**Background**

Technical colleges and small robotics labs want a modular six-axis collaborative arm with an adaptive two-finger gripper. Students program it at a bench beside them, and staff repair it with hand tools. A small maker will build 60 a year.

**Goals**

- Carry 3 kg on the tool face, gripper included, throughout the reach and without a time limit.
- Bring the tool face 600 mm out from the base axis.
- Turn every axis at 90°/s; the base and the tool turn at least 300° each way.
- Return to a taught point within 0.1 mm.
- Grip even and irregular objects up to 120 mm wide. Each fingertip is rated for 140 N. The grip must survive a power cut.
- Let a user change the gripper without tools.
- Allow a faulty section of the arm to be exchanged as a unit.

**Constraints**

- Bolts to a steel table plate with six M8 threads on a 146 mm circle.
- Tool face to ISO 9409-1-50-4-M6.
- Supply: 48 V DC, 500 W. Control by Ethernet.
- An outside stop button has two channels. Either one must stop all drives while the computers stay on.
- Without power the arm must not fall, yet a trapped person must be able to push it away.
- No cables along the outside of the arm.
- Arm protected to IP54; the gripper is exempt.
- At most 25 kg with the gripper, so that two people can lift it easily.
- Build cost at most 12,000 euros.

**Design reasoning**

**What the shoulder has to hold**

The worst case is the arm stretched out level. I set the shoulder 228 mm from the elbow and the elbow 305 mm from the wrist. The tool face stands another 156 mm out, so it reaches 228 + 305 + 156 = 689 mm. Three kilograms there ask 3 × 9.81 × 0.689 = 20 Nm of the shoulder, and the arm's own weight asks more than that. With the gripper on and 1.6 kg in its pads, I estimate 64 Nm at the shoulder, 34 Nm at the elbow and 10.5 Nm at the wrist. A weighed arm must confirm these.

Planetary gearheads would be cheaper than strain-wave gears. But 5 arcminutes of backlash at 689 mm is 1 mm at the tool, ten times the repeatability allowed. I take hollow strain-wave sets of 100:1 with crossed roller bearings at the outputs.

- Base and shoulder: size 20, 49 Nm rated and 107 Nm peak.
- Elbow and forearm roll: size 17, 30 and 70 Nm.
- Wrist and tool roll: size 14, 9.4 and 36 Nm.

Size 17 at the shoulder would leave only 6 Nm between the level arm and its peak, too little to accelerate. One size everywhere would simplify the stores, but the gear set, output bearing and motor of a size 20 drive weigh 1.14 kg against 0.47 kg for size 14. Two of them at the wrist add 1.35 × 9.81 × 0.533 = 7 Nm at the shoulder, which is already short.

The frameless motors give 0.9, 0.55 and 0.27 Nm. Through 100:1, and with 40% lost, that is 54, 33 and 16 Nm, above each rated torque. At 90°/s they turn at 1,500 rpm. All six drives at rated torque and full speed deliver 2 × (49 + 30 + 9.4) × 1.57 = 278 W. With the same 40% lost that is 463 W, and the six brakes take 36 W more. Computers and gripper then bring it over 500 W, so the controller must not run all six flat out together.

The brakes sit on the motor shafts and hold 1, 0.6 and 0.2 Nm, or 100, 60 and 20 Nm at the outputs. That is at least one and a half times the level arm. Reducer drag apart, they slip below the gears' peaks, so a push should free a trapped person without breaking a gear. At the shoulder only 7 Nm lie between the two, and drag may use them up. The base carries no weight, so it takes the wrist's brake. Turning it needs at least 20 / 0.689 = 29 N at the tool face and 20 / 0.228 = 88 N at the elbow, where the shoulder's brake would ask 145 and 439 N. The price is a later stop: with the arm stretched and loaded I estimate 4.6 kg m² about the base, so from full speed it runs on by 4.6 × 1.57² / (2 × 20) = 0.28 rad, or 16°, instead of 3°. Lifting the level arm at the tool face bends the wrist first, at (20 + 10.5) / 0.156 = 196 N, which is a hard push. Nearer the shoulder it takes more: (100 + 64) / 0.228 = 719 N at the elbow, too much for a trapped person. Before release the bending axes need a brake release that works without power while a helper holds the arm.

**Two axes in one corner**

Six single joints would need six housings, six drive boards and six computers. I put two drives at right angles in each housing instead, one bending and one rolling, so three of each are enough. The cost limit decides this. The price is that a fault in one axis takes two axes out of service while the module is away.

The housings are sand-cast A356 with 4.5 or 5 mm walls, each round one core. Milled from solid, the shoulder's would start as a block of about 115 × 150 × 190 mm, nearly 9 kg, most of it turned to chips. Die casting would need three expensive tools for 60 sets a year. The core stops at two collars, which are bored for the drives.

Each drive is a cartridge: a front plate, bearing shield and motor housing turned from 6061, round a hollow 42CrMo4 shaft. It slides into its barrel and is held by eight M3 screws, so it can be run in on the bench. There each brake's torque is also checked and marked on the cartridge: the base's and the shoulder's are nearly alike, and with the base's brake at the shoulder the arm would fall in a power cut. The rear bearing is clamped and places the shaft. The front one slides against a wave spring of 80 N, so warmth does not change the preload much.

Two hollow links, also sand-cast, join the modules. Their hubs are screwed to the outputs, with a pilot to centre them and a pin to clock them. At the shoulder, 14 M3 screws on a 62 mm circle, with 3 kN each and a friction of 0.15, hold 14 × 3,000 × 0.15 × 0.031 = 195 Nm against the 107 Nm peak. The base is turned steel.

Caps and lids are PA12, printed from powder and painted, because moulds would cost too much at this volume. Gaskets are laser-cut foam, squeezed by a third. At each joint a V-ring runs on the end face of the link, base or tool flange across a 1 mm gap.

**Wires that turn with the joints**

A tube fixed in each output flange runs back through the spinning motor shaft. With its PTFE liner it leaves 11.7 mm for a 4.5 mm power bundle and a 4 mm data bundle; the last joint has only the tool's 4 mm lead. The wires are loose and finely stranded, with a bow of slack at each axis, so they can follow a full turn each way. Slip rings would turn without limit, which nobody has asked for, and would cost six more bought units. Keyed connectors lie under the lids of the links.

Each module has a drive board, a carrier board and a computer under its cap. Stop channel A cuts the rail of motors and brakes; channel B holds their switches off. The computers are fed ahead of both.

**A grip that stays when the power goes**

Spur gears would let the fingers fall open in a power cut unless I added a brake. One worm between two bronze sectors drives both fingers, keeps them in time and locks. Its lead angle is 4.2°, so with the thrust bush's drag it should hold down to a friction of 0.05.

Each finger is a parallel linkage 100 mm long, which opens the pads to 2 × 100 × cos 45.5° = 140 mm. A spring keeps the pads parallel. When an object meets the finger low down, the inner link is held back and the tip curls round it.

Two M3 thumb screws hold each fingertip, because a student with a pinched hand can't fetch a key. Hand-tight at 0.3 Nm, each clamps with about 0.3 / (0.2 × 0.003) = 500 N. A load of 140 N near the tip, 38 mm beyond the stub behind it, pries at the screws over 11 mm with 140 × 38 / 11 = 484 N, or 242 N each. With a stub 6 mm shorter it would be 616 N each, and the joint would gape.

I set 10 Nm at each sector. That gives 10 / 0.1 = 100 N at the pads when shut, and 10 / (0.1 × sin 45.5°) = 140 N when open. The teeth carry 10 / 0.0175 = 571 N. The worm then needs about 1.9 Nm at a friction of 0.08 and 2.9 Nm at 0.17. The gear motor gives 1 Nm rated and 3 Nm peak, so it squeezes briefly and the worm holds. With poor lubrication there is almost no reserve, so the grease and its interval must be settled before release.

The gripper's sleeve slides over the tool flange. The cones of two thumb screws bear on one flank of a vee groove and draw the sleeve onto the face. Spring contacts join the electrics.

**Putting it together**

Stator and rotor are bonded first, then the shaft is built into its housing. The flexspline enters the ring gear, and the motor follows with the wave generator, turning slowly. Two finished cartridges go into each housing, then wires, boards and cap. The modules and links are joined from the base upwards. Each link hub gets its connector, earth lead and lid as soon as its output is screwed down. To exchange an elbow or wrist module, staff open the lids, free the connectors and undo the output screws. For the wrist, the gripper and tool flange come off too. The shoulder module's lower screws are reached from beneath the base, so the arm must first come off its table.

**Against the brief**

The model doesn't yet show the changes needed before release: it still has the smaller bending drives, and it lacks the brake release.

- Payload: missed as a rating without time limit. By my estimate, with the tool down, the pads carry 1.6 kg out to 480 mm and under 1 kg at the wrist's full 533 mm. With the tool level they carry 0.8 kg with the wrist out to 420 mm. Beyond that the load is for passing moves only, and the controller must limit the mean torque. Before release, the three bending drives need gears and motors one size larger; the torque, mass and cost that these add must be worked out, and the shoulder's brake checked against the heavier arm. The gripper and its coupling use about 1.4 kg of the 3 kg.
- Reach: met, 689 mm.
- Speed: met up to rated torque, 90°/s on all six axes. It isn't shown with the arm level and loaded, where shoulder and elbow ask more than their motors' rating; the larger motors' torque curves must cover that.
- Turning range: met, 360° each way at base and tool; the wires' life under that twist is to be tested. The bending axes could strike the arm itself, so the controller must stop them sooner.
- Repeatability: to be tested.
- Object width: met, 140 mm. Curling round irregular objects: to be tested.
- Fingertip load of 140 N: the drive reaches it only wide open, and gives 10 / (0.1 × 0.8) = 125 N on a 120 mm object and 100 N when shut. If the buyer means grip force, which I must ask, it is missed and needs a stronger gear motor and sectors. The fingers' strength is to be tested, with the fingertips' thumb screws only hand-tight.
- Grip without power: to be tested. Two thumb screws free a fingertip if something is caught.
- Gripper change without tools: met, two thumb screws.
- Exchange as a unit: met, with the shoulder's detour.
- Repair with hand tools: met for changing modules, and whole drives together with the wires through them, whose plugs don't fit through the tube. This takes hexagon keys and a 5.5 mm spanner; repairs inside a drive are to be tried.
- Table and tool patterns: met, six 9 mm holes on 146 mm, and four M6 threads on 50 mm with a 31.5 mm pilot.
- Supply: missed for all six drives at rated torque and full speed together, which the controller must prevent; the draw in normal work is to be tested. Ethernet: met.
- Stop channels: to be tested, with the base's longer run-on. That is 0.28 × 689 = 193 mm at the tool face, and the buyer has yet to say whether it is allowed.
- Holding: to be tested with real brakes and reducers.
- Pushing free: missed near the shoulder. How the release reaches the three bending brakes inside their sealed housings must be worked out. The base's weaker brake and the release are to be tested likewise, but the release takes a helper, so nobody may work beside the arm alone. The brief wants the trapped person to manage unaided, so this stays open until the buyer accepts a helper or the release is made to work without one.
- No outside cables: met.
- IP54: to be tested, first at the foam under the joint rings.
- Mass: met with the present drives, 22 kg. The larger ones, with their housings, may add 3 kg at most; this is still to be worked out.
- Cost: not costed; the whole parts list must be priced before release, larger drives included. Paired axes, castings, printed caps and laser-cut gaskets serve it.

design.py (build123d, millimetres) builds the pieces and their assembly, and ends with product, the parts list, where each made piece names the folder of its shop programs. Its other words: bodies: what moves as one, the first standing still; joins: how the copies of a body hold; joints: a tree, each at 0 in the pose drawn; stops: copies that meet at the end of a range; loops: pins that close a linkage; couples: gears, screws, belts and cables; followers: pushed along until they touch; springs: their two ends; cables: drawn only; order: each copy with the way it comes from, and how far; show: about six seconds of the product at work; stands: false if it is held, hung or bolted down; mounted: what a wall, door or bench holds; part_of: the larger machine; yearly: how many are made in a year; spec: the ratings, loads, sizes and flows of such a product; drives: what moves each axis; tools: tool points with their payload. Part 1 of 4:

FILE: design.py
"""Modular six-axis collaborative arm: three two-axis modules, two links, a hand-locked tool coupling and a two-finger adaptive gripper."""
import math
from functools import cache
from types import SimpleNamespace

from build123d import *


# ---------------------------------------------------------------- arm
SHOULDER_HEIGHT = 184
UPPER_LENGTH = 228
FORE_LENGTH = 305
STANCE = (1, -1, 13, -38, 27, 41)  # axes 1 to 6, counted from the arm standing straight up

# ---------------------------------------------------------------- fits and threads
SLIP, PRESS, BOND, PIN_FIT, RING_FIT = 0.04, 0.02, 0.05, 0.015, 0.012  # on the diameter
PILOT, LOOSE, RUBBER_FIT = 0.01, 0.15, 0.4  # on the diameter; PILOT is for all that centres a strain-wave set
LEAD_IN = 0.5
PITCH = {2: 0.4, 3: 0.5, 4: 0.7, 5: 0.8, 6: 1, 8: 1.25, 12: 1, 19: 0.5}
CLEAR = {2: 2.4, 3: 3.4, 4: 4.5, 5: 5.5, 8: 9}
HEAD = {2: 3.8, 3: 5.5, 4: 7, 5: 8.5, 8: 13}  # ISO 4762; class 12.9 in drives and links, set with thread locker, which also seals the through threads
KEY = {2: 1.5, 3: 2.5, 4: 3, 5: 4, 8: 6}
SINK_D = 6  # counterbore for an M3 head

# ---------------------------------------------------------------- drives: z runs outward from the end of the barrel
RATIO = 100
TUBE_D, TUBE_TAIL_D, TUBE_BORE, TUBE_LIP = 15, 14.6, 13, 1.5
SHAFT_BORE, SHAFT_END_D, ROTOR_SEAT_D, SHAFT_COLLAR_D, FLAT = 16, 19, 22, 23.5, 0.5
INPUT_BEARING = (20, 32, 7)  # 6804
TUBE_BEARING = (15, 24, 5)  # 6802
BEARING_LIP_D, NIP = 29, 0.03  # the brake's spigot clamps the rear outer ring against this lip
PRELOAD, PRELOAD_WAVES, PRELOAD_ROOM, PRELOAD_FREE = (26.5, 31.7, 0.5), 3, 1.3, 2.5  # wave spring on the front outer ring: bore, outside, thickness
SEAL = (20, 28, 4)
NOSE_D, NOSE_LIP_D, WEB, SHIELD_T = 37, 22, 6, 1.5
PLATE_SPIGOT, CAN_FLANGE, CAN_WALL, CAN_BACK = 1.5, 6, 3, 9.5
FLANGE_T, FLANGE_PILOT, FLANGE_SINK = 6, 4, 3.2
ORING_CORD, ORING_GROOVE = 1, (1.4, 0.8)  # groove: wide, deep
WAVE_SEAT, WAVE_HUB_D = 6, 28
BOSS_T, BOSS_PILOT = 3, 1.5
WINDING = (4.5, 3.5)  # heads, front and rear
BRAKE_D, BRAKE_L, BRAKE_FLANGE, BRAKE_SPIGOT, BRAKE_DISC_D = 56, 11, 3, 1, 39
BRAKE_HUB, BRAKE_GAP = (24, 22), (7.5, 9.7)  # across corners and flats; where the disc's gap begins and ends
NUT_D, NUT_T, NUT_SLOT = 22, 3, (2.5, 1)  # M19 x 0.5 at each end of the input shaft, set to 4 Nm with thread locker; slot: wide, deep
RELIEF_D, RELIEF_W, RELIEF_UNDER = 18.3, 1.2, 0.3  # each thread's relief reaches under what its nut clamps
POST_PCD, POST_THREAD, POST_ROOM, READER_PCD, READER_POST, BOARD_T = 50, 6.5, 9.5, 48, 3, 1.6
POST_ANGLES, BRAKE_ANGLES, READER_ANGLES = (45, 135, 225, 315), (67.5, 180, 292.5), (22.5, 157.5, 270)
MOUNT_ANGLES = (15, 75, 105, 165, 195, 255, 285, 345)
LEAD_R, LEAD_HOLE, LINER_T = 22.5, 4.5, 0.5
MAGNET_RING_D, MAGNET_RING_T, RING_HUB_D, RING_HUB_L = 34, 2, 23, 5
PIN_D, PIN_SUNK = 3, 4

# ---------------------------------------------------------------- the bright ring at each joint, and the zero mark that runs across it onto the link
GAP_RING_H, SKIRT_Z, GAP_SCREW_Z, GAP_SCREWS = 10, 11, 4.5, (30, 90, 150, 210, 270, 330)
LIP_SEAT, LIP_BODY, LIP_REACH, LIP_PRESS = (2, 2.2), 1.3, 2.8, 0.4  # the V-ring in its outer rebate: wide, deep
RING_GASKET_W = 3.2  # the foam ring in its inner rebate
MARK_ANGLE, MARK_D, MARK_DEPTH, MARK_L = 180, 3, 0.6, 9


def drive_size(**given):
    """The sizes of one drive, and the levels that follow from them."""
    s = SimpleNamespace(**given)
    s.mount_pcd, s.can_d, s.spigot_d = s.bearing_d - 7, s.stator_d + 2 * CAN_WALL, s.bearing_d - 13
    s.flange_d, s.pin_r, s.shield_d, s.plug_d = s.race_d - 1, s.link_pcd / 2 - 6, s.stator_d + 2, math.ceil(s.cup_d + 1)
    s.flange_z = s.bearing_w + 1
    s.out_z, s.boss_z = s.flange_z + FLANGE_T, s.flange_z - FLANGE_PILOT
    s.gear_z = s.boss_z - s.cup_l
    s.web_z = s.gear_z - WEB
    s.head_z, s.step_z = s.web_z + 29.5, s.web_z - CAN_FLANGE
    s.wave_z, s.spring_z = s.gear_z + 0.8, s.gear_z - 5.2 - PRELOAD_ROOM
    s.front_nut_z, s.nose_z = s.wave_z + WAVE_SEAT, s.spring_z - INPUT_BEARING[2]
    s.steady_z = s.front_nut_z + NUT_T + 0.5
    s.stack_z = s.nose_z - 0.5
    s.floor_z = s.stack_z - s.stack - WINDING[1] - 0.5
    s.back_z = s.floor_z - CAN_BACK
    s.rear_z, s.rear_nut_z = s.back_z + BRAKE_SPIGOT, s.back_z - BRAKE_L - MAGNET_RING_T
    s.reader_z = s.back_z - BRAKE_L - READER_POST - BOARD_T
    s.ring_z = s.reader_z - 1
    s.tail_z = s.ring_z - MAGNET_RING_T - RING_HUB_L - LEAD_IN
    s.link_angles = [a for a in ((k + 0.5) * 360 / s.link_holes for k in range(s.link_holes)) if a not in s.flange_angles]
    return s


# Each module: its barrels, cap and link end, then the crossed roller bearing, the strain-wave set and the motor of its two drives.
# By friction alone every screw circle holds more than the peak torque, and three times the torque of the level arm with its payload.
# Each brake but the base's holds one and a half times that arm, and slips below the reducer's peak. The base carries no weight and takes the wrist's brake,
# so that a trapped person can turn it.
SHOULDER = drive_size(
    name="Shoulder", size=20, barrel_d=115, end_d=109, bend=80, roll=132, neck=0, cap_d=104, pillar=100, hub_d=110, wall=5,
    bearing_d=90, bearing_bore=54, bearing_w=17.5, race_d=72, link_pcd=62, link_holes=16, flange_angles=(78.75, 258.75),
    cup_d=50.8, cup_l=29, gear_d=70, gear_w=7.5, gear_pcd=62, gear_screws=16, gear_screw_l=12, boss_d=37, boss_pcd=28, boss_m=5, boss_screws=8,
    stator_d=70, stator_bore=42, stack=14, rated=49, peak=107, motor_nm=0.9, brake_nm=1)
ELBOW = drive_size(
    name="Elbow", size=17, barrel_d=98, end_d=92, bend=72, roll=107, neck=23, cap_d=83, pillar=90, hub_d=94, wall=4.5,
    bearing_d=80, bearing_bore=47, bearing_w=16, race_d=63, link_pcd=54, link_holes=16, flange_angles=(78.75, 258.75),
    cup_d=43.2, cup_l=26.5, gear_d=60, gear_w=6.5, gear_pcd=54, gear_screws=16, gear_screw_l=12, boss_d=33, boss_pcd=25, boss_m=4, boss_screws=10,
    stator_d=60, stator_bore=36, stack=11, rated=30, peak=70, motor_nm=0.55, brake_nm=0.6)
WRIST = drive_size(
    name="Wrist", size=14, barrel_d=87, end_d=81, bend=65, roll=112, neck=0, cap_d=82, pillar=80, hub_d=84, wall=4.5,
    bearing_d=70, bearing_bore=38, bearing_w=14, race_d=54, link_pcd=44, link_holes=8, flange_angles=(45, 135, 225, 315),
    cup_d=35.6, cup_l=23.5, gear_d=50, gear_w=6, gear_pcd=44, gear_screws=8, gear_screw_l=10, boss_d=27, boss_pcd=21, boss_m=3, boss_screws=8,
    stator_d=50, stator_bore=33, stack=8, rated=9.4, peak=36, motor_nm=0.27, brake_nm=0.2)
MODULES = {s.size: s for s in (SHOULDER, ELBOW, WRIST)}

# ---------------------------------------------------------------- modules: the bending output points to +y, the rolling one to -z
# Sections of a housing, in barrel diameters: inner y, z, outer y, z, half width; then the widest line and the fullness of the inner half.
HOUSING_ROWS = [
    (0.492, -0.80, -0.505, -0.84, 0.492, 0.5, 2),
    (0.495, -0.72, -0.545, -0.715, 0.495, 0.48, 2),
    (0.502, -0.65, -0.635, -0.555, 0.496, 0.445, 2.03),
    (0.52, -0.595, -0.80, -0.28, 0.497, 0.43, 2.15),
    (0.545, -0.55, -0.90, 0.09, 0.498, 0.48, 2.4),
    (0.575, -0.52, -0.80, 0.44, 0.499, 0.52, 2.5),
    (0.605, -0.498, -0.42, 0.502, 0.499, 0.505, 2.17),
    (0.635, -0.486, -0.06, 0.5, 0.497, 0.5, 2.04),
    (0.66, -0.479, 0.24, 0.494, 0.491, 0.5, 2),
    (0.687, -0.475, 0.48, 0.484, 0.483, 0.5, 2)]
RIM_SLANT, RIM_BACK = 29, 0.257
RIM_OVAL = (0.492, 0.565, 0.70)  # half width, above and below the bending axis, in barrel diameters
REBATE_INSET, REBATE_DEPTH, MOUNT_THREAD = 3.7, 3.5, 11
NECK_BLEND, NECK_TUCK, DRUM_D = 24, 0.14, 85  # the elbow's housing runs on in a neck, and its cap is a drum that steps in from the rim
MOUTH_D, MOUTH_T, DRUM_BORE = 78, 4, 74  # the flange inside that rim, and the drum's room
ROLL_CLOCK = 30  # turns the rolling drive's leads clear of the pillars
CAP_WALL, CAP_EDGE, CAP_END, WINDOW_T, WINDOW_RIM = 3, 5, 6, 3, 7
GASKET_T, CAP_GAP, SEAL_T, SEAL_GAP, COMPUTER_RIM = 3, 2, 1.5, 1, 1.2  # foam is squeezed by a third
BROW = CAP_GAP * math.tan(math.radians(RIM_SLANT))  # keeps the top of a cap level with its housing
LAMP_R, LAMP_ANGLE, LAMP_D = 29.5, 208, 5
DRIVE_BOARD_D, CARRIER_D, BOARD_GAP, CAP_POST, BOARD_HOLE = 72, 70, 15, 10, 3.2
# The plugs' bodies, and for each plug under a drive board its kind, place and turn
PLUG_SIZES = {"Trunk": (21.6, 7.4, 17), "Motor": (15.6, 4.4, 17), "Brake": (5.9, 4.5, 8), "Encoder": (10.8, 4.2, 7), "Tool": (10, 5, 9)}
PLUGS = {"bend trunk": ("Trunk", (0, -15.5), 180), "roll trunk": ("Trunk", (0, -27), 0), "bend motor": ("Motor", (-30, -1.5), 90), "roll motor": ("Motor", (30, 1.5), 270),
         "bend brake": ("Brake", (-26.5, 12), 0), "roll brake": ("Brake", (26.5, -12), 180), "bend encoder": ("Encoder", (7, 16.5), 0), "roll encoder": ("Encoder", (-7, 16.5), 0),
         "tool": ("Tool", (4, -6.5), 0)}
COMPUTER, COMPUTER_T = (40, 26), 8  # its cover shows in the cap
COMPUTER_AT, COMPUTER_POSTS, COMPUTER_HOLE = (0, -8), [(x, y) for x in (17, -17) for y in (10, -10)], 2.2  # its connector and screws
STACK, TOOL_STACK, STACK_PEG = CAP_POST + CAP_END - COMPUTER_T, 5, (8.5, 0.85, 1.45)  # Samtec LSHM-130: two of its mated heights, and the holes for its pegs
HEADER_AT, GRIPPER_PLUGS = (0, 26), ((-29, 0), (28, 0))

# ---------------------------------------------------------------- links: levels count from a drive's output face
LINK_WEB, LINK_RIM, LINK_WALL, HUB_WALL, LINK_PILOT, LINK_BORE = 8, 30, 7, 5, 2, 20
BEAM_DRAFT = 2  # the broad sides fall away from the parting line
LID_H, LID_EDGE, LID_WALL, LID_SPIGOT, LID_SEAT = 6.5, 5.5, 3, 5, 33.5
LINK_POST_R, BRACKET_ANGLE, BRACKET_POST, BRACKET_T, BRACKET_W, SOCKET_SCREW_Y = 33, 45, 4, 2, 12, 6
CONNECTOR = (15, 28, 36, 17, 8)  # socket from, to, plug to, wide, high
# Sections of the beams: inner y, z, outer y, z, half width, widest line, fullness of the inner and the outer half.
UPPER_ROWS = [
    (95, 0, 133, 0, 51, 0.5, 3.4, 3.4),
    (95, 45, 133, 45, 49.5, 0.5, 3.4, 3.4),
    (91, 114, 129, 114, 45, 0.5, 3.2, 3.2),
    (87, 188, 124, 188, 43.5, 0.5, 3.4, 3.4),
    (87, UPPER_LENGTH, 123.5, UPPER_LENGTH, 43.5, 0.5, 3.4, 3.4)]
FORE_ROWS = [
    (8, 158, 8, 121, 42, 0.5, 3.4, 3.6),
    (40, 158.5, 58, 122, 41.5, 0.5, 3.4, 3.6),
    (63, 165, 106, 133, 41, 0.5, 3.3, 3.6),
    (78, 186, 124, 174, 40, 0.5, 3.2, 3.6),
    (82, 217, 124, 216, 39.5, 0.5, 3.2, 3.8),
    (80, 268, 119, 268, 39, 0.5, 3.3, 4),
    (79, FORE_LENGTH, 115, FORE_LENGTH, 39, 0.5, 3.4, 4)]

# ---------------------------------------------------------------- base
BASE_D, BASE_T, COLLAR_D, BOLT_PCD, BOLTS, BASE_CLOCK = 166, 10, 112, 146, 6, -2
BOLT_L, WASHER_T = 20, 1.6
BASE_ROOM_D, SOCKET_FLAT, SOCKET_NOTCH, SOCKET_ROOF, SOCKET_X, SOCKET_Z = 84, 51, 48, 22, 11, 10
EARTH_R, EARTH_ANGLE, EARTH_THREAD = 38, 40, 7
DRAIN_D, DRAIN_R, DRAIN_OUTLET = 4, 45.5, 3  # from the floor of the bearing's recess down to the table, and out into the notch
BASE_FACE = SHOULDER_HEIGHT - SHOULDER.roll - SHOULDER.out_z

# ---------------------------------------------------------------- tool coupling: levels count from the end of the wrist's barrel
TOOL_SKIRT_D, TOOL_SHOULDER_Z, TOOL_FACE_Z = 78, 24, 44
TOOL_D, TOOL_PCD, TOOL_PILOT_D, TOOL_PILOT_L, TOOL_PIN_D, TOOL_PIN_SUNK = 63, 50, 31.5, 6.5, 6, 7  # ISO 9409-1-50-4-M6
PADS_T, PADS_PCD, PADS_ANGLES, PADS_SINK, PADS_PLUG = 5, 26, (90, 240), 2.2, (15, 7)  # the pads lie under the pilot's floor, and fit one way only
VEE_Z, VEE_DEPTH = 35.5, 2.5
SLEEVE_D, SLEEVE_Z, SLEEVE_TOP, SLEEVE_TOP_D, SLEEVE_TAPER = 90, 24.5, 76, 86, 6
SLEEVE_ROOM_D, LEDGE_T, CONTACT_D, TOOL_POSTS = 72, 6, 20, (45, 135, 240, 300)
SLEEVE_RELIEF, SLEEVE_LAND = 1, 3  # the socket is loose but for a land too short to wedge
SCALLOP_R, SCALLOP_W, SCALLOP_SHY = 41, 12, 15  # pockets in the sleeve's upper wall, which end so many degrees short of each screw
UNDERCUT_R, UNDERCUT_W, UNDERCUT_SHY, UNDERCUT_Z = 42, 32, 41, (30.5, 40.5)  # the same in its socket, between the thumb screws
THUMB_Z, THUMB_L, THUMB_HEAD = 36, 34, (16, 6)
PALM_T, PALM_PCD, PALM_ANGLES = 4, 79, (65, 115, 245, 295)
PALM_HOLE, GROMMET_LIP, LAMP_LEAD = 10, 0.8, 1.5
MOTOR_LEAD, MOTOR_LEAD_Z, LEAD_NOTCH = 2.4, -8, (6, 28)  # eight cores; the plate's notch for them: wide, reach from the axis

# ---------------------------------------------------------------- gripper: z from the top of its base plate, the fingers spread along x
# Sections of the casing, which is round on its plate and flattens toward the fingers: height, half width, half depth, fullness.
CASE_ROWS = [
    (0, 42.5, 42.5, 2),
    (6, 38.5, 38.5, 2),
    (13, 36, 36, 2),
    (21, 35, 33.5, 2.05),
    (30, 35, 29, 2.25),
    (39, 36.5, 24, 2.65),
    (48, 38, 20.5, 3.1),
    (56, 38, 18.8, 3.3),
    (66, 36, 18.3, 3.3),
    (73, 33, 17.8, 3.3),
    (77, 30.5, 16, 3.2),
    (80, 27, 13, 3),
    (81.5, 23.5, 9.5, 2.8)]
CASE_DEEP, CASE_TOP, PILOT_LAMP, PILOT_LAMP_L = CASE_ROWS[0][2], CASE_ROWS[-1][0], (10, 13), 11
CHEEK_DEEP, CHEEK_R, FLUTE_L = 13.5, 12, 14  # the recess under the inner links' forks, and the flutes for the plate's screws
CASE_SLOT, CASE_PLAY, FAN_DEEP, FAN_ANGLE = 10.1, 0.5, 6.5, 80
MOTOR_ROOM = ((70, 6, 8), (59, 33.5, 13), (45, 27, 20.5), (37, 18, 26))  # its steps follow the wall: width, upper edge, depth
CASE_SCREWS, BLOCK_SCREW_X, BLOCK_SEAT = (26, 20), 6.5, 21.5
INNER_PIVOT, CRANK_PIVOT = (9, 61.5), (26, 55)
FINGER_L, CRANK_L, OUTER_L, FINGER_OPEN, CURL = 100, 34, 84, 45.5, 25  # at the knuckle; the tip then curls by about 40
OVERRUN = 1  # the cranks meet their stop so many degrees past the full opening
BAR_T, BAR_R, CRANK_T, BAR_GAP, PIVOT_D, BUSH_D = 10, 6, 19.4, 0.2, 5, 7
HUB_R, HUB_FILLET, HUB_LIP, HUB_POCKET, CRANK_FORK = 11, 3.1, 1.5, (15.2, 6.4), 17.5  # the crank's hub shuts the casing; its pocket for the sector: wide, deep
FORK_BOSS, FORK_T, FORK_KNEE, FORK_STEM, INNER_W = 7.5, 4, 22, 54, 10  # each inner link straddles the casing
PIVOT_SCREW = (9, 3, 8, 6.5)  # head across and high, shoulder, M4 thread
KEY_PIN_R, STOP_R, STOP_D, HOOK_R = 8, 10, 4, 14
CRANK_PIN_L, SPRING_PIN_SUNK = 32, 3
TIP_W, TIP_L, TIP_T, PAD_T, PAD_L = 22, 78, 5, 2, 65
STUB_T, STUB_L, STUB_SCREWS = 6, 35, (24, 5.5)
TIP_HEAD = (10, 6)  # the fingertips' thumb screws: head across and high
MODULE, WHEEL_TEETH, SECTOR_TEETH, SECTOR_R, BACKLASH, WORM_L = 1.25, 28, 7, 19.5, 0.15, 14
MOTOR_Z, MOTOR_D, MOTOR_L, MOTOR_PILOT, MOTOR_PCD, MOTOR_SHAFT = 33, 32, 48, (16, 1.5), 26, (6, 11)
BLOCK, BLOCK_EDGE, BLOCK_SINK, BLOCK_THREAD = (22, 38, 9.5), 3, 4.5, 6.5
THRUST_BLOCK, THRUST_Z, END_PLAY, D_BORE = (16, 16, 8), 68, 0.1, 9
LOWER_BUSH, UPPER_BUSH, BUSH_FLANGE = (10, 12, 18, 7), (6, 8, 12, 8), 1  # bore, outside, flange, length
SPRING_WIRE, SPRING_R, SPRING_PITCH, SPRING_TURNS, SPRING_LEGS = 1.2, 7, 1.25, 5, (12, 13)


def cos(angle):
    return math.cos(math.radians(angle))


def sin(angle):
    return math.sin(math.radians(angle))


def polar(r, angle):
    return r * cos(angle), r * sin(angle)


def pair(x, y):
    return [(x, y), (-x, y)]


def corner(a, b, across):
    """The angle between sides a and b of a triangle."""
    return math.degrees(math.acos((a * a + b * b - across * across) / (2 * a * b)))


WHEEL_R, WORM_LEAD = MODULE * WHEEL_TEETH / 2, math.pi * MODULE
WORM_R = CRANK_PIVOT[0] - WHEEL_R
BLOCK_TOP, FORK_GAP = MOTOR_Z + BLOCK[2], CHEEK_DEEP + FORK_BOSS + BAR_GAP
PADS_Z, TOOL_BOARD_Z = TOOL_FACE_Z - TOOL_PILOT_L - PADS_T, TOOL_FACE_Z + LEDGE_T + BRACKET_POST
CRANK_OPEN = FINGER_OPEN - corner(CRANK_L, FINGER_L, OUTER_L)
KNUCKLE = 180 - corner(CRANK_L, OUTER_L, FINGER_L)
TIP_HEEL = (CRANK_PIVOT[0] - INNER_PIVOT[0], CRANK_PIVOT[1] - INNER_PIVOT[1])
SPRING_WIND = 360 * SPRING_TURNS - FINGER_OPEN + math.degrees(math.asin((SPRING_R + (SPRING_WIRE + PIN_D) / 2) / HOOK_R))
SPRING_PIN = (0, INNER_PIVOT[1] + SPRING_R + (SPRING_WIRE + PIN_D) / 2)
UP, DOWN = (Align.CENTER, Align.CENTER, Align.MIN), (Align.CENTER, Align.CENTER, Align.MAX)


# ================================================================ features
def ring_of(pcd, angles, z=0, flip=False):
    """Places on a bolt circle; angles may be a count."""
    angles = [k * 360 / angles for k in range(angles)] if isinstance(angles, int) else angles
    return [Pos(*polar(pcd / 2, a), z) * Rot(180 * flip, 0, 0) for a in angles]


def turned(profile):
    """Revolves a half section of (radius, z) about Z."""
    with BuildSketch(Plane.XZ) as half:
        with BuildLine():
            Polyline(*profile, close=True)
        make_face()
    revolve(half.sketch, Axis.Z)


def sleeve(bore, d, z0, z1):
    turned([(bore / 2, z0), (d / 2, z0), (d / 2, z1), (bore / 2, z1)])


def broken(profile):
    """A half section whose corners marked (radius, z, size) are chamfered."""
    out = []
    for before, here, after in zip(profile[-1:] + profile[:-1], profile, profile[1:] + profile[:1]):
        for other in (before, after) if len(here) > 2 else (None,):
            f = here[2] / math.dist(here[:2], other[:2]) if other else 0
            out.append(tuple(round(p + (q - p) * f, 4) for p, q in zip(here[:2], other or here)))
    return out


def drilled(d, depth):
    Cylinder(d / 2, depth, align=DOWN, mode=Mode.SUBTRACT)


def tapped(m, depth):
    """A blind thread; its core hole goes on for four pitches."""
    drilled(m, depth)
    drilled(m - PITCH[m], depth + 4 * PITCH[m])


def flatted(d):
    """The section of a shaft, or of a bore, with one flat."""
    with BuildSketch() as section:
        Circle(d / 2)
        with Locations((d / 2 - FLAT, 0)):
            Rectangle(d, d, align=(Align.MIN, Align.CENTER), mode=Mode.SUBTRACT)
    return section.sketch


def radial(r, angles, z):
    """Places on a round face, looking outward."""
    return [Rot(0, 0, a) * Pos(r, 0, z) * Rot(0, 90, 0) for a in angles]


def mark_place(d, angle=MARK_ANGLE):
    """The axis of the cutter that leaves a zero mark in a round face of diameter d."""
    return polar((d + MARK_D) / 2 - MARK_DEPTH, angle)


def zero_mark(plane, d, z, length=MARK_L, angle=MARK_ANGLE):
    with Locations(plane.location * Pos(*mark_place(d, angle), z + length)):
        drilled(MARK_D, length + 1)


def thread(m, place, depth, male=False):
    return {"male": male, "d": m, "pitch": PITCH[m], "from": rounded(place.position), "to": rounded((place * Pos(0, 0, -depth)).position)}


def rounded(vector, digits=3):
    return [round(v, digits) for v in vector]


# ================================================================ sculpted bodies
def rib(y0, z0, y1, z1, half, widest, full_in, full_out, draft, draw=None):
    """Half a section, on the line from the inner point to the outer one. Fullness 2 is an ellipse, 4 nearly square."""
    inner, outer = Vector(0, y0, z0), Vector(0, y1, z1)
    mid, crown, points = inner + (outer - inner) * widest, (outer - inner).normalized() * half * math.tan(math.radians(draft)), []
    for angle in range(0, 181, 15):
        full, reach = (full_out, outer - mid) if angle < 90 else (full_in, mid - inner)
        r = (abs(cos(angle)) ** full + abs(sin(angle)) ** full) ** (-1 / full)
        points.append(mid + (reach - crown) * r * cos(angle) + crown * math.copysign(1 - r * sin(angle), cos(angle)) + Vector(half * r * sin(angle), 0, 0))
    way, fall = Vector(half * math.radians(15), 0, 0), crown * math.radians(15)
    return Edge.make_spline([draw(p) for p in points] if draw else points, [way - fall, -way - fall], parameters=list(range(13)), scale=False)


def even(rows, count=24):
    """Rows at even steps, on curves that pass through the given ones and never overshoot them."""
    steps = [(math.dist(a[:2], b[:2]) + math.dist(a[2:4], b[2:4])) / 2 for a, b in zip(rows, rows[1:])]
    rates = [[(v - u) / h for u, v in zip(a, b)] for a, b, h in zip(rows, rows[1:], steps)]
    slopes = [rates[0], *([2 * p * q / (p + q) if p * q > 0 else 0 for p, q in zip(a, b)] for a, b in zip(rates, rates[1:])), rates[-1]]
    out = []
    for i in range(count):
        s, k = i * sum(steps) / (count - 1), 0
        while k < len(steps) - 1 and s > steps[k]:
            s, k = s - steps[k], k + 1
        t, h = s / steps[k], steps[k]
        out.append([(1 + 2 * t) * (1 - t) ** 2 * a + t * (1 - t) ** 2 * h * p + t * t * (3 - 2 * t) * b + t * t * (t - 1) * h * q
                    for a, b, p, q in zip(rows[k], rows[k + 1], slopes[k], slopes[k + 1])])
    return out


def inset(rows, wall):
    """The rows of the room that lies one wall inside."""
    out = []
    for k, row in enumerate(rows):
        a, b, moved = rows[max(k - 1, 0)], rows[min(k + 1, len(rows) - 1)], []
        for here, there in ((0, 2), (2, 0)):
            normal = Vector(a[here + 1] - b[here + 1], b[here] - a[here]).normalized()
            side = math.copysign(wall, normal.dot(Vector(row[there] - row[here], row[there + 1] - row[here + 1])))
            moved += [row[here] + side * normal.X, row[here + 1] + side * normal.Y]
        out.append((*moved, row[4] - wall, *row[5:]))
    return out


def skin(rows, wall=0, draft=0, draw=None):
    """A smooth solid through the rows, symmetric about x = 0; with a wall, the room inside it. draw moves the points of its ribs."""
    ribs = [rib(*row, draft, draw) for row in even(inset(rows, wall) if wall else rows, 40 if draw else 24)]
    side = Shell.make_loft([Wire([edge]) for edge in ribs]).face()
    ends = [Face(Wire([edge, edge.mirror(Plane.YZ)])) for edge in (ribs[0], ribs[-1])]
    return Solid(Shell([side, side.mirror(Plane.YZ), *ends])).fix()


# ================================================================ modules
def housing_rows(s):
    end, low = s.end_d / 2, (s.roll + 0.82 * s.barrel_d) / 2
    waist = (end + 0.496 * s.barrel_d) / 2
    return [(end, -s.roll, -end, -s.roll, end, 0.5, 2, 2), (waist, -low, -waist, -low, waist, 0.5, 2, 2),
            *[(*(v * s.barrel_d for v in row[:5]), *row[5:], 2) for row in HOUSING_ROWS], (s.bend, -end, s.bend, end, end, 0.5, 2, 2)]


def rim_plane(s):
    return Plane((0, -RIM_BACK * s.barrel_d - s.neck, 0), x_dir=(1, 0, 0), z_dir=(0, -cos(RIM_SLANT), sin(RIM_SLANT)))


def neck_shape(s):
    """Draws the cap's side of a housing out along the bending axis, and tucks its chin up under the neck."""
    root = rim_plane(s).offset(-s.neck * cos(RIM_SLANT) - NECK_BLEND)

    def draw(p):
        t = max(0, root.to_local_coords(p).Z / NECK_BLEND)
        return p - Vector(0, s.neck * (t * t if t < 1 else 2 * t - 1), NECK_TUCK * sin(90 * min(1.5 * t, 1)) * min(p.Z, 0))
    return draw if s.neck else None


def mouth_levels(s):
    """Along the bending axis, from inside the flange's upper edge to beyond the chin."""
    middle, run = -rim_plane(s).origin.Y, math.tan(math.radians(RIM_SLANT))
    return math.floor(middle - MOUTH_D / 2 * run - MOUTH_T / cos(RIM_SLANT)) - 1, math.ceil(middle + 0.6 * s.barrel_d * run)


def drive_planes(s):
    """Where the bending and the rolling drive sit in their module."""
    return (Plane((0, s.bend, 0), x_dir=(0, 0, 1), z_dir=(0, 1, 0)),
            Plane((0, 0, -s.roll), x_dir=(sin(ROLL_CLOCK), -cos(ROLL_CLOCK), 0), z_dir=(0, 0, -1)))


def board_plane(s):
    """The underside of the drive board."""
    return Plane.XZ.offset(s.pillar - s.back_z - s.bend)


def cap_length(s):
    return -board_plane(s).origin.Y + 2 * BOARD_T + BOARD_GAP + CAP_POST + CAP_END


def oval(s, inside=0.0, chin=0.0, brow=0.0):
    """The outline of the slanted rim, drawn in by inside, and more by chin at its lower end and by brow at its upper one."""
    wide, high, low = (v * s.barrel_d - inside for v in RIM_OVAL)
    return Face(Wire([Edge.make_ellipse(wide, high - brow, start_angle=0, end_angle=180), Edge.make_ellipse(wide, low - chin, start_angle=180, end_angle=360)]))


def disc(d):
    return Face(Wire([Edge.make_circle(d / 2, start_angle=a, end_angle=a + 180) for a in (0, 180)]))


@cache
def housing_room(size):
    """The cored room, which stops at the two collars that carry the drives."""
    s = MODULES[size]
    with BuildPart() as room:
        add(skin(housing_rows(s), s.wall, draw=neck_shape(s)))
        if s.neck:
            split(bisect_by=rim_plane(s).offset(-MOUTH_T), keep=Keep.BOTTOM)
        for plane in drive_planes(s):
            with Locations(plane.offset(5)):
                drilled(s.barrel_d - 2, 5 - s.step_z + MOUNT_THREAD)
    return room.part


def barrel_bore(s):
    seat, way = s.bearing_d / 2, s.can_d / 2 + 0.5
    return broken([(0, 1), (seat + LEAD_IN, 1), (seat + LEAD_IN, 0), (seat, -LEAD_IN), (seat, s.step_z), (way, s.step_z, LEAD_IN),
                   (way, s.step_z - MOUNT_THREAD - 1), (0, s.step_z - MOUNT_THREAD - 1)])


@cache
def revolved(*profile):
    with BuildPart() as tool:
        turned(profile)
    return tool.part


def plain(d, z0, z1):
    return revolved((0, z0), (d / 2, z0), (d / 2, z1), (0, z1))


def make_housing(s):
    with BuildPart() as housing:
        add(skin(housing_rows(s), draw=neck_shape(s)))
        split(bisect_by=rim_plane(s), keep=Keep.BOTTOM)
        add(housing_room(s.size), mode=Mode.SUBTRACT)
        if s.neck:
            add(Plane.XZ * plain(MOUTH_D, *mouth_levels(s)), mode=Mode.SUBTRACT)
        else:
            extrude(rim_plane(s).offset(1) * oval(s, REBATE_INSET), -REBATE_DEPTH - 1, dir=rim_plane(s).z_dir, mode=Mode.SUBTRACT)
        for plane in drive_planes(s):
            add(plane * revolved(*barrel_bore(s)), mode=Mode.SUBTRACT)
            with Locations(*[plane.location * p for p in ring_of(s.mount_pcd, MOUNT_ANGLES, s.step_z)]):
                tapped(3, MOUNT_THREAD)
    return housing.part


def lamp_places():
    """The status lamp, and opposite it the button."""
    return polar(LAMP_R, LAMP_ANGLE), polar(LAMP_R, LAMP_ANGLE - 180)


def computer_outline(play=0.0):
    with BuildSketch() as outline:
        RectangleRounded(*(side + 2 * play for side in COMPUTER), 2 + play)
    return outline.sketch


@cache
def cap_openings(size):
    """In a cap's end: the window's recess, and holes for screws, lamp, button and computer."""
    with BuildPart() as openings:
        Cylinder(MODULES[size].cap_d / 2 - WINDOW_RIM + 0.2, WINDOW_T, align=DOWN)
        with BuildSketch():
            add(computer_outline(0.4))
            with Locations(*ring_of(POST_PCD, POST_ANGLES)):
                Circle(CLEAR[3] / 2)
            with Locations(*lamp_places()):
                Circle(LAMP_D / 2 + 0.3)
        extrude(amount=-CAP_END - 1)
    return openings.part


def make_cap(s):
    rim, face = rim_plane(s).offset(CAP_GAP), Plane.XZ.offset(cap_length(s))
    lip, lip_out, lip_in = CAP_GAP + REBATE_DEPTH - LEAD_IN, REBATE_INSET + 0.3, REBATE_INSET + 2.2
    chin = 1.2 + lip * math.tan(math.radians(RIM_SLANT))  # the lip tapers, so that the cap goes on along its own axis
    with BuildPart() as cap:
        loft([rim * oval(s, brow=BROW), face * disc(s.cap_d)], ruled=True)
        fillet(cap.faces().sort_by(Axis.Y)[0].edges(), CAP_EDGE)
        loft([rim.offset(CAP_WALL) * oval(s, CAP_WALL + 0.6, 1, BROW + 0.6), face.offset(-CAP_END) * disc(s.cap_d - 2 * CAP_WALL)], ruled=True, mode=Mode.SUBTRACT)
        loft([rim * oval(s, lip_out, 1.2), rim.offset(-lip) * oval(s, lip_out + 0.3, chin)], ruled=True)
        extrude(rim.offset(CAP_WALL + 0.1) * oval(s, lip_in, chin), CAP_WALL + CAP_GAP + REBATE_DEPTH, dir=-rim.z_dir, mode=Mode.SUBTRACT)
        add(face * cap_openings(s.size), mode=Mode.SUBTRACT)
    return cap.part


def make_drum_cap(s):
    """It stands on the flange of the housing's neck, and its lip goes into the mouth."""
    rim, (foot, _), end = rim_plane(s), mouth_levels(s), cap_length(s)
    with BuildPart() as lip:
        add(Plane.XZ * plain(MOUTH_D - 0.5, foot, end - CAP_END))
        split(bisect_by=rim.offset(LEAD_IN - REBATE_DEPTH), keep=Keep.TOP)
    with BuildPart() as cap:
        add(Plane.XZ * revolved((0, foot), (DRUM_D / 2, foot), (s.cap_d / 2, end), (0, end)))
        fillet(cap.faces().sort_by(Axis.Y)[0].edges(), CAP_EDGE)
        split(bisect_by=rim.offset(CAP_GAP), keep=Keep.TOP)
        add(lip.part)
        add(Plane.XZ * plain(DRUM_BORE, foot, end - CAP_END), mode=Mode.SUBTRACT)
        add(Plane.XZ.offset(end) * cap_openings(s.size), mode=Mode.SUBTRACT)
    return cap.part


def make_window(s):
    with BuildPart() as window:
        with BuildSketch():
            Circle(s.cap_d / 2 - WINDOW_RIM)
            add(computer_outline(0.2), mode=Mode.SUBTRACT)
            with Locations(*ring_of(POST_PCD, POST_ANGLES)):
                Circle(SINK_D / 2, mode=Mode.SUBTRACT)
            with Locations(*lamp_places()):
                Circle(LAMP_D / 2 + 0.2, mode=Mode.SUBTRACT)
        extrude(amount=WINDOW_T)
    return window.part


def make_gasket(s):
    with BuildPart() as gasket:
        with BuildSketch():
            add(oval(s, 0.3, brow=BROW - 0.3))
            add(oval(s, REBATE_INSET - 0.1), mode=Mode.SUBTRACT)
        extrude(amount=GASKET_T)
    return gasket.part


def make_drum_gasket():
    """It lies on the slanted flange, round the drum's lip."""
    out, bore = DRUM_D / 2 - 0.3, MOUTH_D / 2 + 0.1
    with BuildPart() as gasket:
        with BuildSketch():
            with Locations((0, -BROW / 2)):
                Ellipse(out, out / cos(RIM_SLANT))
                Ellipse(bore, (bore + BROW / 2) / cos(RIM_SLANT), mode=Mode.SUBTRACT)
        extrude(amount=GASKET_T)
    return gasket.part


def make_window_seal():
    """It lines the end of a cap, lies on the computer's rim, and closes round its cover, the lamp and the button."""
    with BuildPart() as seal:
        with BuildSketch():
            Circle(CARRIER_D / 2)
            add(computer_outline(-RUBBER_FIT), mode=Mode.SUBTRACT)
            with Locations(*ring_of(POST_PCD, POST_ANGLES)):
                Circle(SINK_D / 2 + 0.3, mode=Mode.SUBTRACT)
            with Locations(*lamp_places()):
                Circle(LAMP_D / 2 - RUBBER_FIT, mode=Mode.SUBTRACT)
        extrude(amount=SEAL_T)
    return seal.part


def make_board(d, posts, computer=False):
    with BuildPart() as board:
        with BuildSketch():
            Circle(d / 2)
            with Locations(*ring_of(POST_PCD, posts)):
                Circle(BOARD_HOLE / 2, mode=Mode.SUBTRACT)
            if computer:
                with Locations(*COMPUTER_POSTS):
                    Circle(COMPUTER_HOLE / 2, mode=Mode.SUBTRACT)
                with Locations(COMPUTER_AT), Locations(*pair(*STACK_PEG[:2])):
                    Circle(STACK_PEG[2] / 2, mode=Mode.SUBTRACT)
        extrude(amount=BOARD_T)
    return board.part


def make_drive_board():
    return make_board(DRIVE_BOARD_D, POST_ANGLES)


def make_carrier_board():
    return make_board(CARRIER_D, POST_ANGLES, computer=True)


def make_tool_board():
    return make_board(CARRIER_D, TOOL_POSTS, computer=True)


# ================================================================ drives, made pieces
def front_plate_profile(s):
    """It holds the ring gear true to the output bearing; the wave generator passes through its bore."""
    c, out, gear, front = LEAD_IN, (s.bearing_d - LOOSE) / 2, s.gear_d / 2, (s.spigot_d - PILOT) / 2
    return broken([(gear, PLATE_SPIGOT, c), (front, PLATE_SPIGOT, c), (front, 0), (out, 0, 0.3), (out, s.web_z, 0.3), (s.plug_d / 2, s.web_z, c), (s.plug_d / 2, s.gear_z), (gear, s.gear_z)])


def make_front_plate(s):
    with BuildPart() as plate:
        turned(front_plate_profile(s))
        with Locations(*ring_of(s.mount_pcd, MOUNT_ANGLES + POST_ANGLES)):
            drilled(CLEAR[3], -s.web_z)
        with Locations(*ring_of(s.gear_pcd, s.gear_screws, s.gear_z)):
            drilled(3, WEB)
    return plate.part


def bearing_shield_profile(s):
    """It shuts the motor and centres it in the front plate. The front bearing slides in its seat, where a wave spring preloads both bearings with 80 N."""
    c, plug, rim, seat, shoulder = LEAD_IN, (s.plug_d - PILOT) / 2, (s.shield_d - PILOT) / 2, (INPUT_BEARING[1] + PILOT) / 2, s.spring_z + PRELOAD_ROOM
    return broken([(plug, s.gear_z, c), (plug, s.web_z), (rim, s.web_z), (rim, s.web_z - SHIELD_T, 0.3), (NOSE_D / 2, s.web_z - SHIELD_T), (NOSE_D / 2, s.nose_z, c), (seat, s.nose_z, c),
                   (seat, shoulder), (SEAL[1] / 2, shoulder, 0.2), (SEAL[1] / 2, s.gear_z - 1), (NOSE_LIP_D / 2, s.gear_z - 1), (NOSE_LIP_D / 2, s.gear_z)])


def make_bearing_shield(s):
    with BuildPart() as shield:
        turned(bearing_shield_profile(s))
    return shield.part


def motor_housing_profile(s):
    """The rear bearing goes in from behind, and is clamped between the lip and the brake. It places the shaft both ways, warm or cold."""
    c, out, bore, seat = LEAD_IN, (s.bearing_d - LOOSE) / 2, s.stator_d / 2, (INPUT_BEARING[1] - RING_FIT) / 2
    ledge, shoulder, lip = s.stack_z - s.stack, s.rear_z + INPUT_BEARING[2] - NIP, BEARING_LIP_D / 2
    return broken([(s.shield_d / 2, s.web_z, 0.3), (out, s.web_z, 0.3), (out, s.step_z, c), (s.can_d / 2, s.step_z), (s.can_d / 2, s.back_z, c), (seat, s.back_z, 0.3),
                   (seat, shoulder), (lip, shoulder), (lip, s.floor_z, 0.3), (bore - 0.8, s.floor_z), (bore - 0.8, ledge), (bore, ledge), (bore, s.web_z - SHIELD_T, 0.3),
                   (s.shield_d / 2, s.web_z - SHIELD_T)])


def make_motor_housing(s):
    with BuildPart() as can:
        turned(motor_housing_profile(s))
        with Locations(*ring_of(s.mount_pcd, MOUNT_ANGLES, s.web_z)):
            drilled(CLEAR[3], CAN_FLANGE)
        with Locations(*ring_of(s.mount_pcd, POST_ANGLES, s.web_z)):
            drilled(3, CAN_FLANGE)
        with Locations(*ring_of(POST_PCD, POST_ANGLES + BRAKE_ANGLES, s.back_z, flip=True)):
            tapped(3, POST_THREAD)
        with Locations((LEAD_R, 0, s.floor_z + 1)):
            drilled(LEAD_HOLE, CAN_BACK + 1)
    return can.part


def shaft_reliefs(s):
    """At the front and at the rear: where the relief begins, where the thread begins, and the end of the shaft."""
    return [(z - side * RELIEF_UNDER, z + side * (RELIEF_W - RELIEF_UNDER), z + side * NUT_T) for z, side in ((s.front_nut_z, 1), (s.rear_nut_z, -1))]


def shaft_threads(s):
    (*_, front), (*_, rear) = shaft_reliefs(s)
    return [Pos(0, 0, front), Pos(0, 0, rear) * Rot(180, 0, 0)]


def input_shaft_profile(s, stock=0.0, groove=True):
    """The front nut clamps the wave generator against its shoulder; the rear one clamps the encoder ring, the brake's hub and the rear inner ring.
    With stock: as turned, before the journals and the wave generator's seat are ground."""
    c, end, rotor = 0.3, (SHAFT_END_D - SLIP) / 2, (ROTOR_SEAT_D - BOND) / 2
    seat, journal = ((d + RING_FIT) / 2 + stock for d in (SHAFT_END_D, INPUT_BEARING[0]))
    (seat_end, front_thread, front), (ring_end, rear_thread, rear) = shaft_reliefs(s)
    root, shoulder, tail = RELIEF_D / 2, s.rear_z + INPUT_BEARING[2], journal_end(s)
    front_relief = [(end, front_thread)] + [(root, front_thread), (root, seat_end)] * groove
    rear_relief = [(end, ring_end), (root, ring_end), (root, rear_thread), (end, rear_thread)] * groove
    return broken([(SHAFT_BORE / 2, front), (end, front, c), *front_relief, (seat, seat_end), (seat, s.wave_z), (journal, s.wave_z, 0.2 + stock), (journal, s.nose_z),
                   (SHAFT_COLLAR_D / 2, s.nose_z), (SHAFT_COLLAR_D / 2, s.stack_z - 0.5), (rotor, s.stack_z - 0.5), (rotor, shoulder, c), (journal, shoulder),
                   (journal, tail, 0.2 + stock), (end, tail), *rear_relief, (end, rear, c), (SHAFT_BORE / 2, rear)])


def journal_end(s):
    """The rear journal ends inside its bearing, so that the brake's hub bears on the ring."""
    return s.rear_z + 0.3


def make_input_shaft(s):
    with BuildPart() as shaft:
        turned(input_shaft_profile(s))
        with Locations(((SHAFT_END_D - BOND) / 2 - FLAT, 0, s.wave_z)):
            Box(2, SHAFT_END_D, WAVE_SEAT + NUT_T, align=(Align.MIN, Align.CENTER, Align.MIN), mode=Mode.SUBTRACT)
        with Locations(((SHAFT_END_D - BOND) / 2 - FLAT, 0, journal_end(s))):
            Box(2, SHAFT_END_D, 2 * BRAKE_L, align=(Align.MIN, Align.CENTER, Align.MAX), mode=Mode.SUBTRACT)
    return shaft.part


def lock_nut_profile(bore=SHAFT_END_D):
    return broken([(bore / 2, 0), (NUT_D / 2, 0, 0.2), (NUT_D / 2, NUT_T, 0.2), (bore / 2, NUT_T)])


def make_lock_nut():
    """It clamps with 1000 N, nine times the largest thrust of a wave generator. A tubular key takes it by four slots."""
    with BuildPart() as nut:
        turned(lock_nut_profile())
        with Locations(Pos(0, 0, NUT_T), Pos(0, 0, NUT_T) * Rot(0, 0, 90)):
            Box(2 * NUT_D, *NUT_SLOT, align=DOWN, mode=Mode.SUBTRACT)
    return nut.part


def oring_z(s):
    return s.boss_z + FLANGE_PILOT / 2 + 0.2


def output_flange_profile(s, groove=True):
    """Its pilot in the inner race, its recess for the flexspline's boss and the tube's seat are cut in one chucking."""
    c, pilot, (wide, deep) = LEAD_IN, (s.bearing_bore - PILOT) / 2, ORING_GROOVE
    seat, out, z, floor = (TUBE_D - PRESS) / 2, (s.flange_d - SLIP) / 2, oring_z(s), s.boss_z + BOSS_PILOT
    notch = [(pilot, z + wide / 2), (pilot - deep, z + wide / 2), (pilot - deep, z - wide / 2), (pilot, z - wide / 2)] * groove
    return broken([(TUBE_BORE / 2, s.out_z, c), (out, s.out_z, c), (out, s.flange_z, 0.3), (pilot, s.flange_z), *notch, (pilot, s.boss_z, c), (s.boss_d / 2, s.boss_z, 0.3),
                   (s.boss_d / 2, floor), (seat, floor, 0.3), (seat, s.out_z - TUBE_LIP), (TUBE_BORE / 2, s.out_z - TUBE_LIP)])


def make_output_flange(s):
    with BuildPart() as flange:
        turned(output_flange_profile(s))
        with Locations(*ring_of(s.link_pcd, (*s.link_angles, *s.flange_angles), s.out_z)):
            drilled(CLEAR[3], FLANGE_T)
        with Locations(*ring_of(s.link_pcd, s.flange_angles, s.out_z)):
            drilled(SINK_D, FLANGE_SINK)
        with Locations(*ring_of(s.boss_pcd, [(k + 0.5) * 360 / s.boss_screws for k in range(s.boss_screws)], s.out_z)):
            drilled(s.boss_m, FLANGE_T + FLANGE_PILOT)
        with Locations((s.pin_r, 0, s.out_z)):
            drilled(PIN_D - PIN_FIT, PIN_SUNK)
            drilled(PIN_D - 0.2, PIN_SUNK + 0.5)
    return flange.part


def cable_tube_profile(s, stock=0.0):
    """The output's encoder ring stands against the step near its tail. With stock: as turned, before it is ground."""
    out, top = TUBE_D / 2 + stock, s.out_z - TUBE_LIP - LINER_T
    return broken([(TUBE_BORE / 2, top), (out, top, 0.3 + stock), (out, s.ring_z), (TUBE_TAIL_D / 2, s.ring_z), (TUBE_TAIL_D / 2, s.tail_z, 0.3), (TUBE_BORE / 2, s.tail_z)])


def make_cable_tube(s):
    with BuildPart() as tube:
        turned(cable_tube_profile(s))
    return tube.part


def gap_ring_profile(s):
    """One rebate holds the gasket on the barrel's end, the other the V-ring that seals the joint."""
    race, (wide, deep) = s.bearing_d / 2, LIP_SEAT
    bore, out, bed, floor = race + BOND, s.end_d / 2, race + RING_GASKET_W + 0.3, GAP_RING_H - deep
    return broken([(bore, SEAL_GAP, 0.3), (bed, SEAL_GAP), (bed, 0), (out, 0, LEAD_IN), (out, GAP_RING_H, LEAD_IN), (race + wide, GAP_RING_H, deep - LIP_BODY), (race + wide, floor), (bore, floor)])


def make_gap_ring(s):
    with BuildPart() as ring:
        turned(gap_ring_profile(s))
        with Locations(*radial(s.end_d / 2 + 1, GAP_SCREWS, GAP_SCREW_Z)):
            drilled(4, (s.end_d - s.bearing_d) / 2 + 2)
        zero_mark(Plane.XY, s.end_d, 0, GAP_RING_H)
    return ring.part

def joint_seal_profile(s):
    """From the foot of the bore up to the lip's edge, and back along the outside."""
    race, floor = s.bearing_d / 2, GAP_RING_H - LIP_SEAT[1]
    bore, out, top = race - RUBBER_FIT / 4, race + LIP_SEAT[0] + RUBBER_FIT / 2, floor + LIP_BODY
    return [(bore, floor), (bore, top + 0.2), (race + LIP_REACH, SKIRT_Z + LIP_PRESS), (race + LIP_REACH + 0.5, SKIRT_Z - 0.3), (race + 1.1, top), (out, top), (out, floor)]


def make_joint_seal(s):
    """A V-ring, held by a squeeze of 13% between the outer race and the gap ring. Its greased lip points outward, and runs on the bare end face of the link's skirt."""
    with BuildPart() as seal:
        turned(joint_seal_profile(s))
    return seal.part


def make_ring_gasket(s):
    with BuildPart() as gasket:
        with BuildSketch():
            Circle(s.bearing_d / 2 + RING_GASKET_W)
            Circle(s.bearing_d / 2, mode=Mode.SUBTRACT)
        extrude(amount=SEAL_T)
    return gasket.part


# ================================================================ drives, bought pieces
def make_outer_race(s):
    with BuildPart() as race:
        turned(broken([(s.race_d / 2, s.bearing_w), (s.bearing_d / 2, s.bearing_w, 0.3), (s.bearing_d / 2, 0, 0.3), (s.spigot_d / 2, 0, 0.3),
                       (s.spigot_d / 2, PLATE_SPIGOT + 0.3), (s.race_d / 2, PLATE_SPIGOT + 0.3)]))
        with Locations(*ring_of(s.mount_pcd, MOUNT_ANGLES + POST_ANGLES, s.bearing_w)):
            drilled(CLEAR[3], s.bearing_w)
            drilled(SINK_D - 0.2, s.bearing_w - s.head_z)
    return race.part


def race_threads(s):
    return ring_of(s.link_pcd, (*s.link_angles, *s.flange_angles), s.flange_z)


def make_inner_race(s):
    with BuildPart() as race:
        turned(broken([(s.bearing_bore / 2, s.flange_z, LEAD_IN), (s.race_d / 2 - 0.05, s.flange_z, 0.3), (s.race_d / 2 - 0.05, 2.5), (s.bearing_bore / 2, 2.5, 0.3)]))
        with Locations(*race_threads(s)):
            drilled(3, 9)
    return race.part


def boss_holes(s, z, flip=False):
    return ring_of(s.boss_pcd, [(k + 0.5) * 360 / s.boss_screws for k in range(s.boss_screws)], z, flip)


def make_flexspline(s):
    cup, bore, boss, top = s.cup_d / 2, (TUBE_D + LOOSE) / 2, (s.boss_d - PILOT) / 2, s.boss_z + BOSS_PILOT
    with BuildPart() as flexspline:
        turned(broken([(bore, top), (boss, top, 0.3), (boss, s.boss_z - 1), (cup - 1, s.boss_z - 1), (cup, s.boss_z - 2), (cup, s.gear_z + 0.5), (cup - 0.5, s.gear_z + 0.5),
                       (cup - 0.5, s.boss_z - 2.2), (cup - 1.2, s.boss_z - 1.5), (boss, s.boss_z - 1.5), (boss, s.boss_z - BOSS_T), (bore, s.boss_z - BOSS_T)]))
        with Locations(*boss_holes(s, top)):
            drilled(CLEAR[s.boss_m], BOSS_T + BOSS_PILOT)
    return flexspline.part


def make_ring_gear(s):
    top, bore, out = s.gear_z + s.gear_w, s.cup_d / 2 + 0.05, (s.gear_d - PILOT) / 2
    with BuildPart() as gear:
        turned(broken([(bore, top, 0.3), (out, top, 0.2), (out, s.gear_z, LEAD_IN), (bore, s.gear_z)]))
        with Locations(*ring_of(s.gear_pcd, s.gear_screws, top)):
            drilled(CLEAR[3], s.gear_w)
    return gear.part


def make_wave_generator(s):
    """The lock nut goes in through the seat of the tube's bearing."""
    cam, bore, room, top = s.cup_d / 2 - 0.55, (TUBE_BEARING[1] - RING_FIT) / 2, NUT_D / 2 + 0.25, s.steady_z + TUBE_BEARING[2]
    with BuildPart() as wave:
        turned(broken([(0, s.wave_z), (cam, s.wave_z), (cam, s.gear_z + s.gear_w, 0.3), (WAVE_HUB_D / 2, s.gear_z + s.gear_w), (WAVE_HUB_D / 2, top),
                       (bore, top, 0.3), (bore, s.steady_z), (room, s.steady_z), (room, s.front_nut_z), (0, s.front_nut_z)]))
        extrude(Pos(0, 0, s.wave_z) * flatted(SHAFT_END_D), WAVE_SEAT, mode=Mode.SUBTRACT)
    return wave.part


def make_stator(s):
    out, bore, low, head = (s.stator_d - BOND) / 2, s.stator_bore / 2, s.stack_z - s.stack, max(s.stator_bore / 2 + 1, NOSE_D / 2 + 1)
    with BuildPart() as stator:
        turned(broken([(bore, s.stack_z), (head, s.stack_z), (head, s.stack_z + WINDING[0], 1), (out - 1.5, s.stack_z + WINDING[0], 1), (out - 1.5, s.stack_z), (out, s.stack_z),
                       (out, low, 0.3), (out - 1.5, low), (out - 1.5, low - WINDING[1], 1), (bore + 1, low - WINDING[1], 1), (bore + 1, low), (bore, low)]))
    return stator.part


def make_rotor(s):
    top, out = s.stack_z - 0.5, s.stator_bore / 2 - 0.5
    with BuildPart() as rotor:
        turned(broken([(ROTOR_SEAT_D / 2, top, 0.3), (out, top), (out, top - s.stack), (ROTOR_SEAT_D / 2, top - s.stack, 0.3)]))
        with Locations((0, 0, top)), PolarLocations(out, 14):
            Box(3, 1, s.stack, align=DOWN, mode=Mode.SUBTRACT)
    return rotor.part


def make_bearing_ring(bearing, outer):
    bore, d, wide = bearing
    race = bore + 0.32 * (d - bore)
    with BuildPart() as ring:
        seat, track = (d / 2, race / 2 + 0.1) if outer else (bore / 2, race / 2)
        turned(broken([(seat, 0, 0.3), (track, 0), (track, wide), (seat, wide, 0.3)]))
    return ring.part


def make_wave_spring():
    """Its crests press a tenth into the bearing's ring and the shield's shoulder."""
    (bore, d, thick), angles = PRELOAD, range(0, 360, 15)
    mid = (PRELOAD_ROOM - thick) / 2
    rims = [Edge.make_spline([(*polar(r, a), mid + (mid + 0.1) * cos(PRELOAD_WAVES * a)) for a in angles], periodic=True, parameters=[*angles, 360]) for r in (bore / 2, d / 2)]
    with BuildPart() as spring:
        add(Solid.extrude(Face.make_surface_from_curves(*rims), (0, 0, thick)))
    return spring.part


def make_shaft_seal():
    bore, out, wide = SEAL[0] / 2, (SEAL[1] + RUBBER_FIT / 2) / 2, SEAL[2]
    with BuildPart() as seal:
        turned([(out, 0), (out, wide - 0.3), (out - 0.3, wide), (out - 1, wide), (out - 1, 1), (bore + 1.6, 1), (bore + 1, wide - 0.6), (bore - 0.1, wide - 0.6), (bore - 0.1, wide - 1.2), (bore + 0.7, 0)])
    return seal.part


def oring_bore(s):
    return math.floor(s.bearing_bore - 2 * ORING_GROOVE[1])


def make_oring(s):
    with BuildPart() as oring:
        Torus((oring_bore(s) + ORING_CORD) / 2, ORING_CORD / 2)
    return oring.part


def brake_threads():
    return ring_of(READER_PCD, READER_ANGLES, -BRAKE_L, flip=True)


def make_brake_body():
    """Coil, armature and end plate, with the gap for the disc between them. The pillars and the motor's lead pass through its notches."""
    out, gap, bore, spigot, (near, far) = BRAKE_D / 2, BRAKE_DISC_D / 2 + 0.5, BRAKE_HUB[0] / 2 + 0.5, (INPUT_BEARING[1] - SLIP) / 2, BRAKE_GAP
    with BuildPart() as brake:
        turned(broken([(bore, 0), (BEARING_LIP_D / 2, 0), (BEARING_LIP_D / 2, BRAKE_SPIGOT), (spigot, BRAKE_SPIGOT, 0.2), (spigot, 0), (out, 0), (out, -BRAKE_L), (18, -BRAKE_L),
                       (18, -far), (gap, -far), (gap, -near), (bore, -near)]))
        with Locations(*ring_of(POST_PCD + 1, POST_ANGLES)):
            drilled(POST_ROOM, BRAKE_L)
        with Locations(*ring_of(POST_PCD, BRAKE_ANGLES)):
            drilled(CLEAR[3], BRAKE_FLANGE)
        with Locations(*ring_of(POST_PCD + 1, BRAKE_ANGLES, -BRAKE_FLANGE)):
            drilled(7.5, BRAKE_L)
        with Locations(*brake_threads()):
            drilled(2, 6.5)
        with Locations((LEAD_R + 4, 0)):
            Box(12.4, 6, BRAKE_L, align=DOWN, mode=Mode.SUBTRACT)
    return brake.part


def brake_square(play=0.0):
    with BuildSketch() as section:
        Circle((BRAKE_HUB[0] + play) / 2)
        Rectangle(BRAKE_HUB[1] + play, BRAKE_HUB[1] + play, mode=Mode.INTERSECT)
    return section.sketch


def make_brake_hub():
    with BuildPart() as hub:
        extrude(Pos(0, 0, -1) * brake_square(), 1 - BRAKE_L)
        with Locations((0, 0, -1)):
            Cylinder(BRAKE_HUB[1] / 2 - 0.1, 1 + BRAKE_SPIGOT, align=UP)
        extrude(flatted(SHAFT_END_D), BRAKE_L, both=True, mode=Mode.SUBTRACT)
    return hub.part


def make_brake_disc():
    """It floats on the hub's four flats, so the armature presses it against the end plate wherever the shaft lies."""
    with BuildPart() as friction:
        with BuildSketch(Plane.XY.offset(-BRAKE_GAP[0] - 0.1)):
            Circle(BRAKE_DISC_D / 2)
            add(brake_square(2 * SLIP), mode=Mode.SUBTRACT)
        extrude(amount=BRAKE_GAP[0] - BRAKE_GAP[1] + 0.2)
    return friction.part


def make_motor_ring():
    with BuildPart() as ring:
        Cylinder(MAGNET_RING_D / 2, MAGNET_RING_T, align=UP)
        extrude(flatted(SHAFT_END_D), MAGNET_RING_T, mode=Mode.SUBTRACT)
    return ring.part


def ring_screw(r):
    return radial(r, [0], -MAGNET_RING_T - RING_HUB_L / 2)[0]
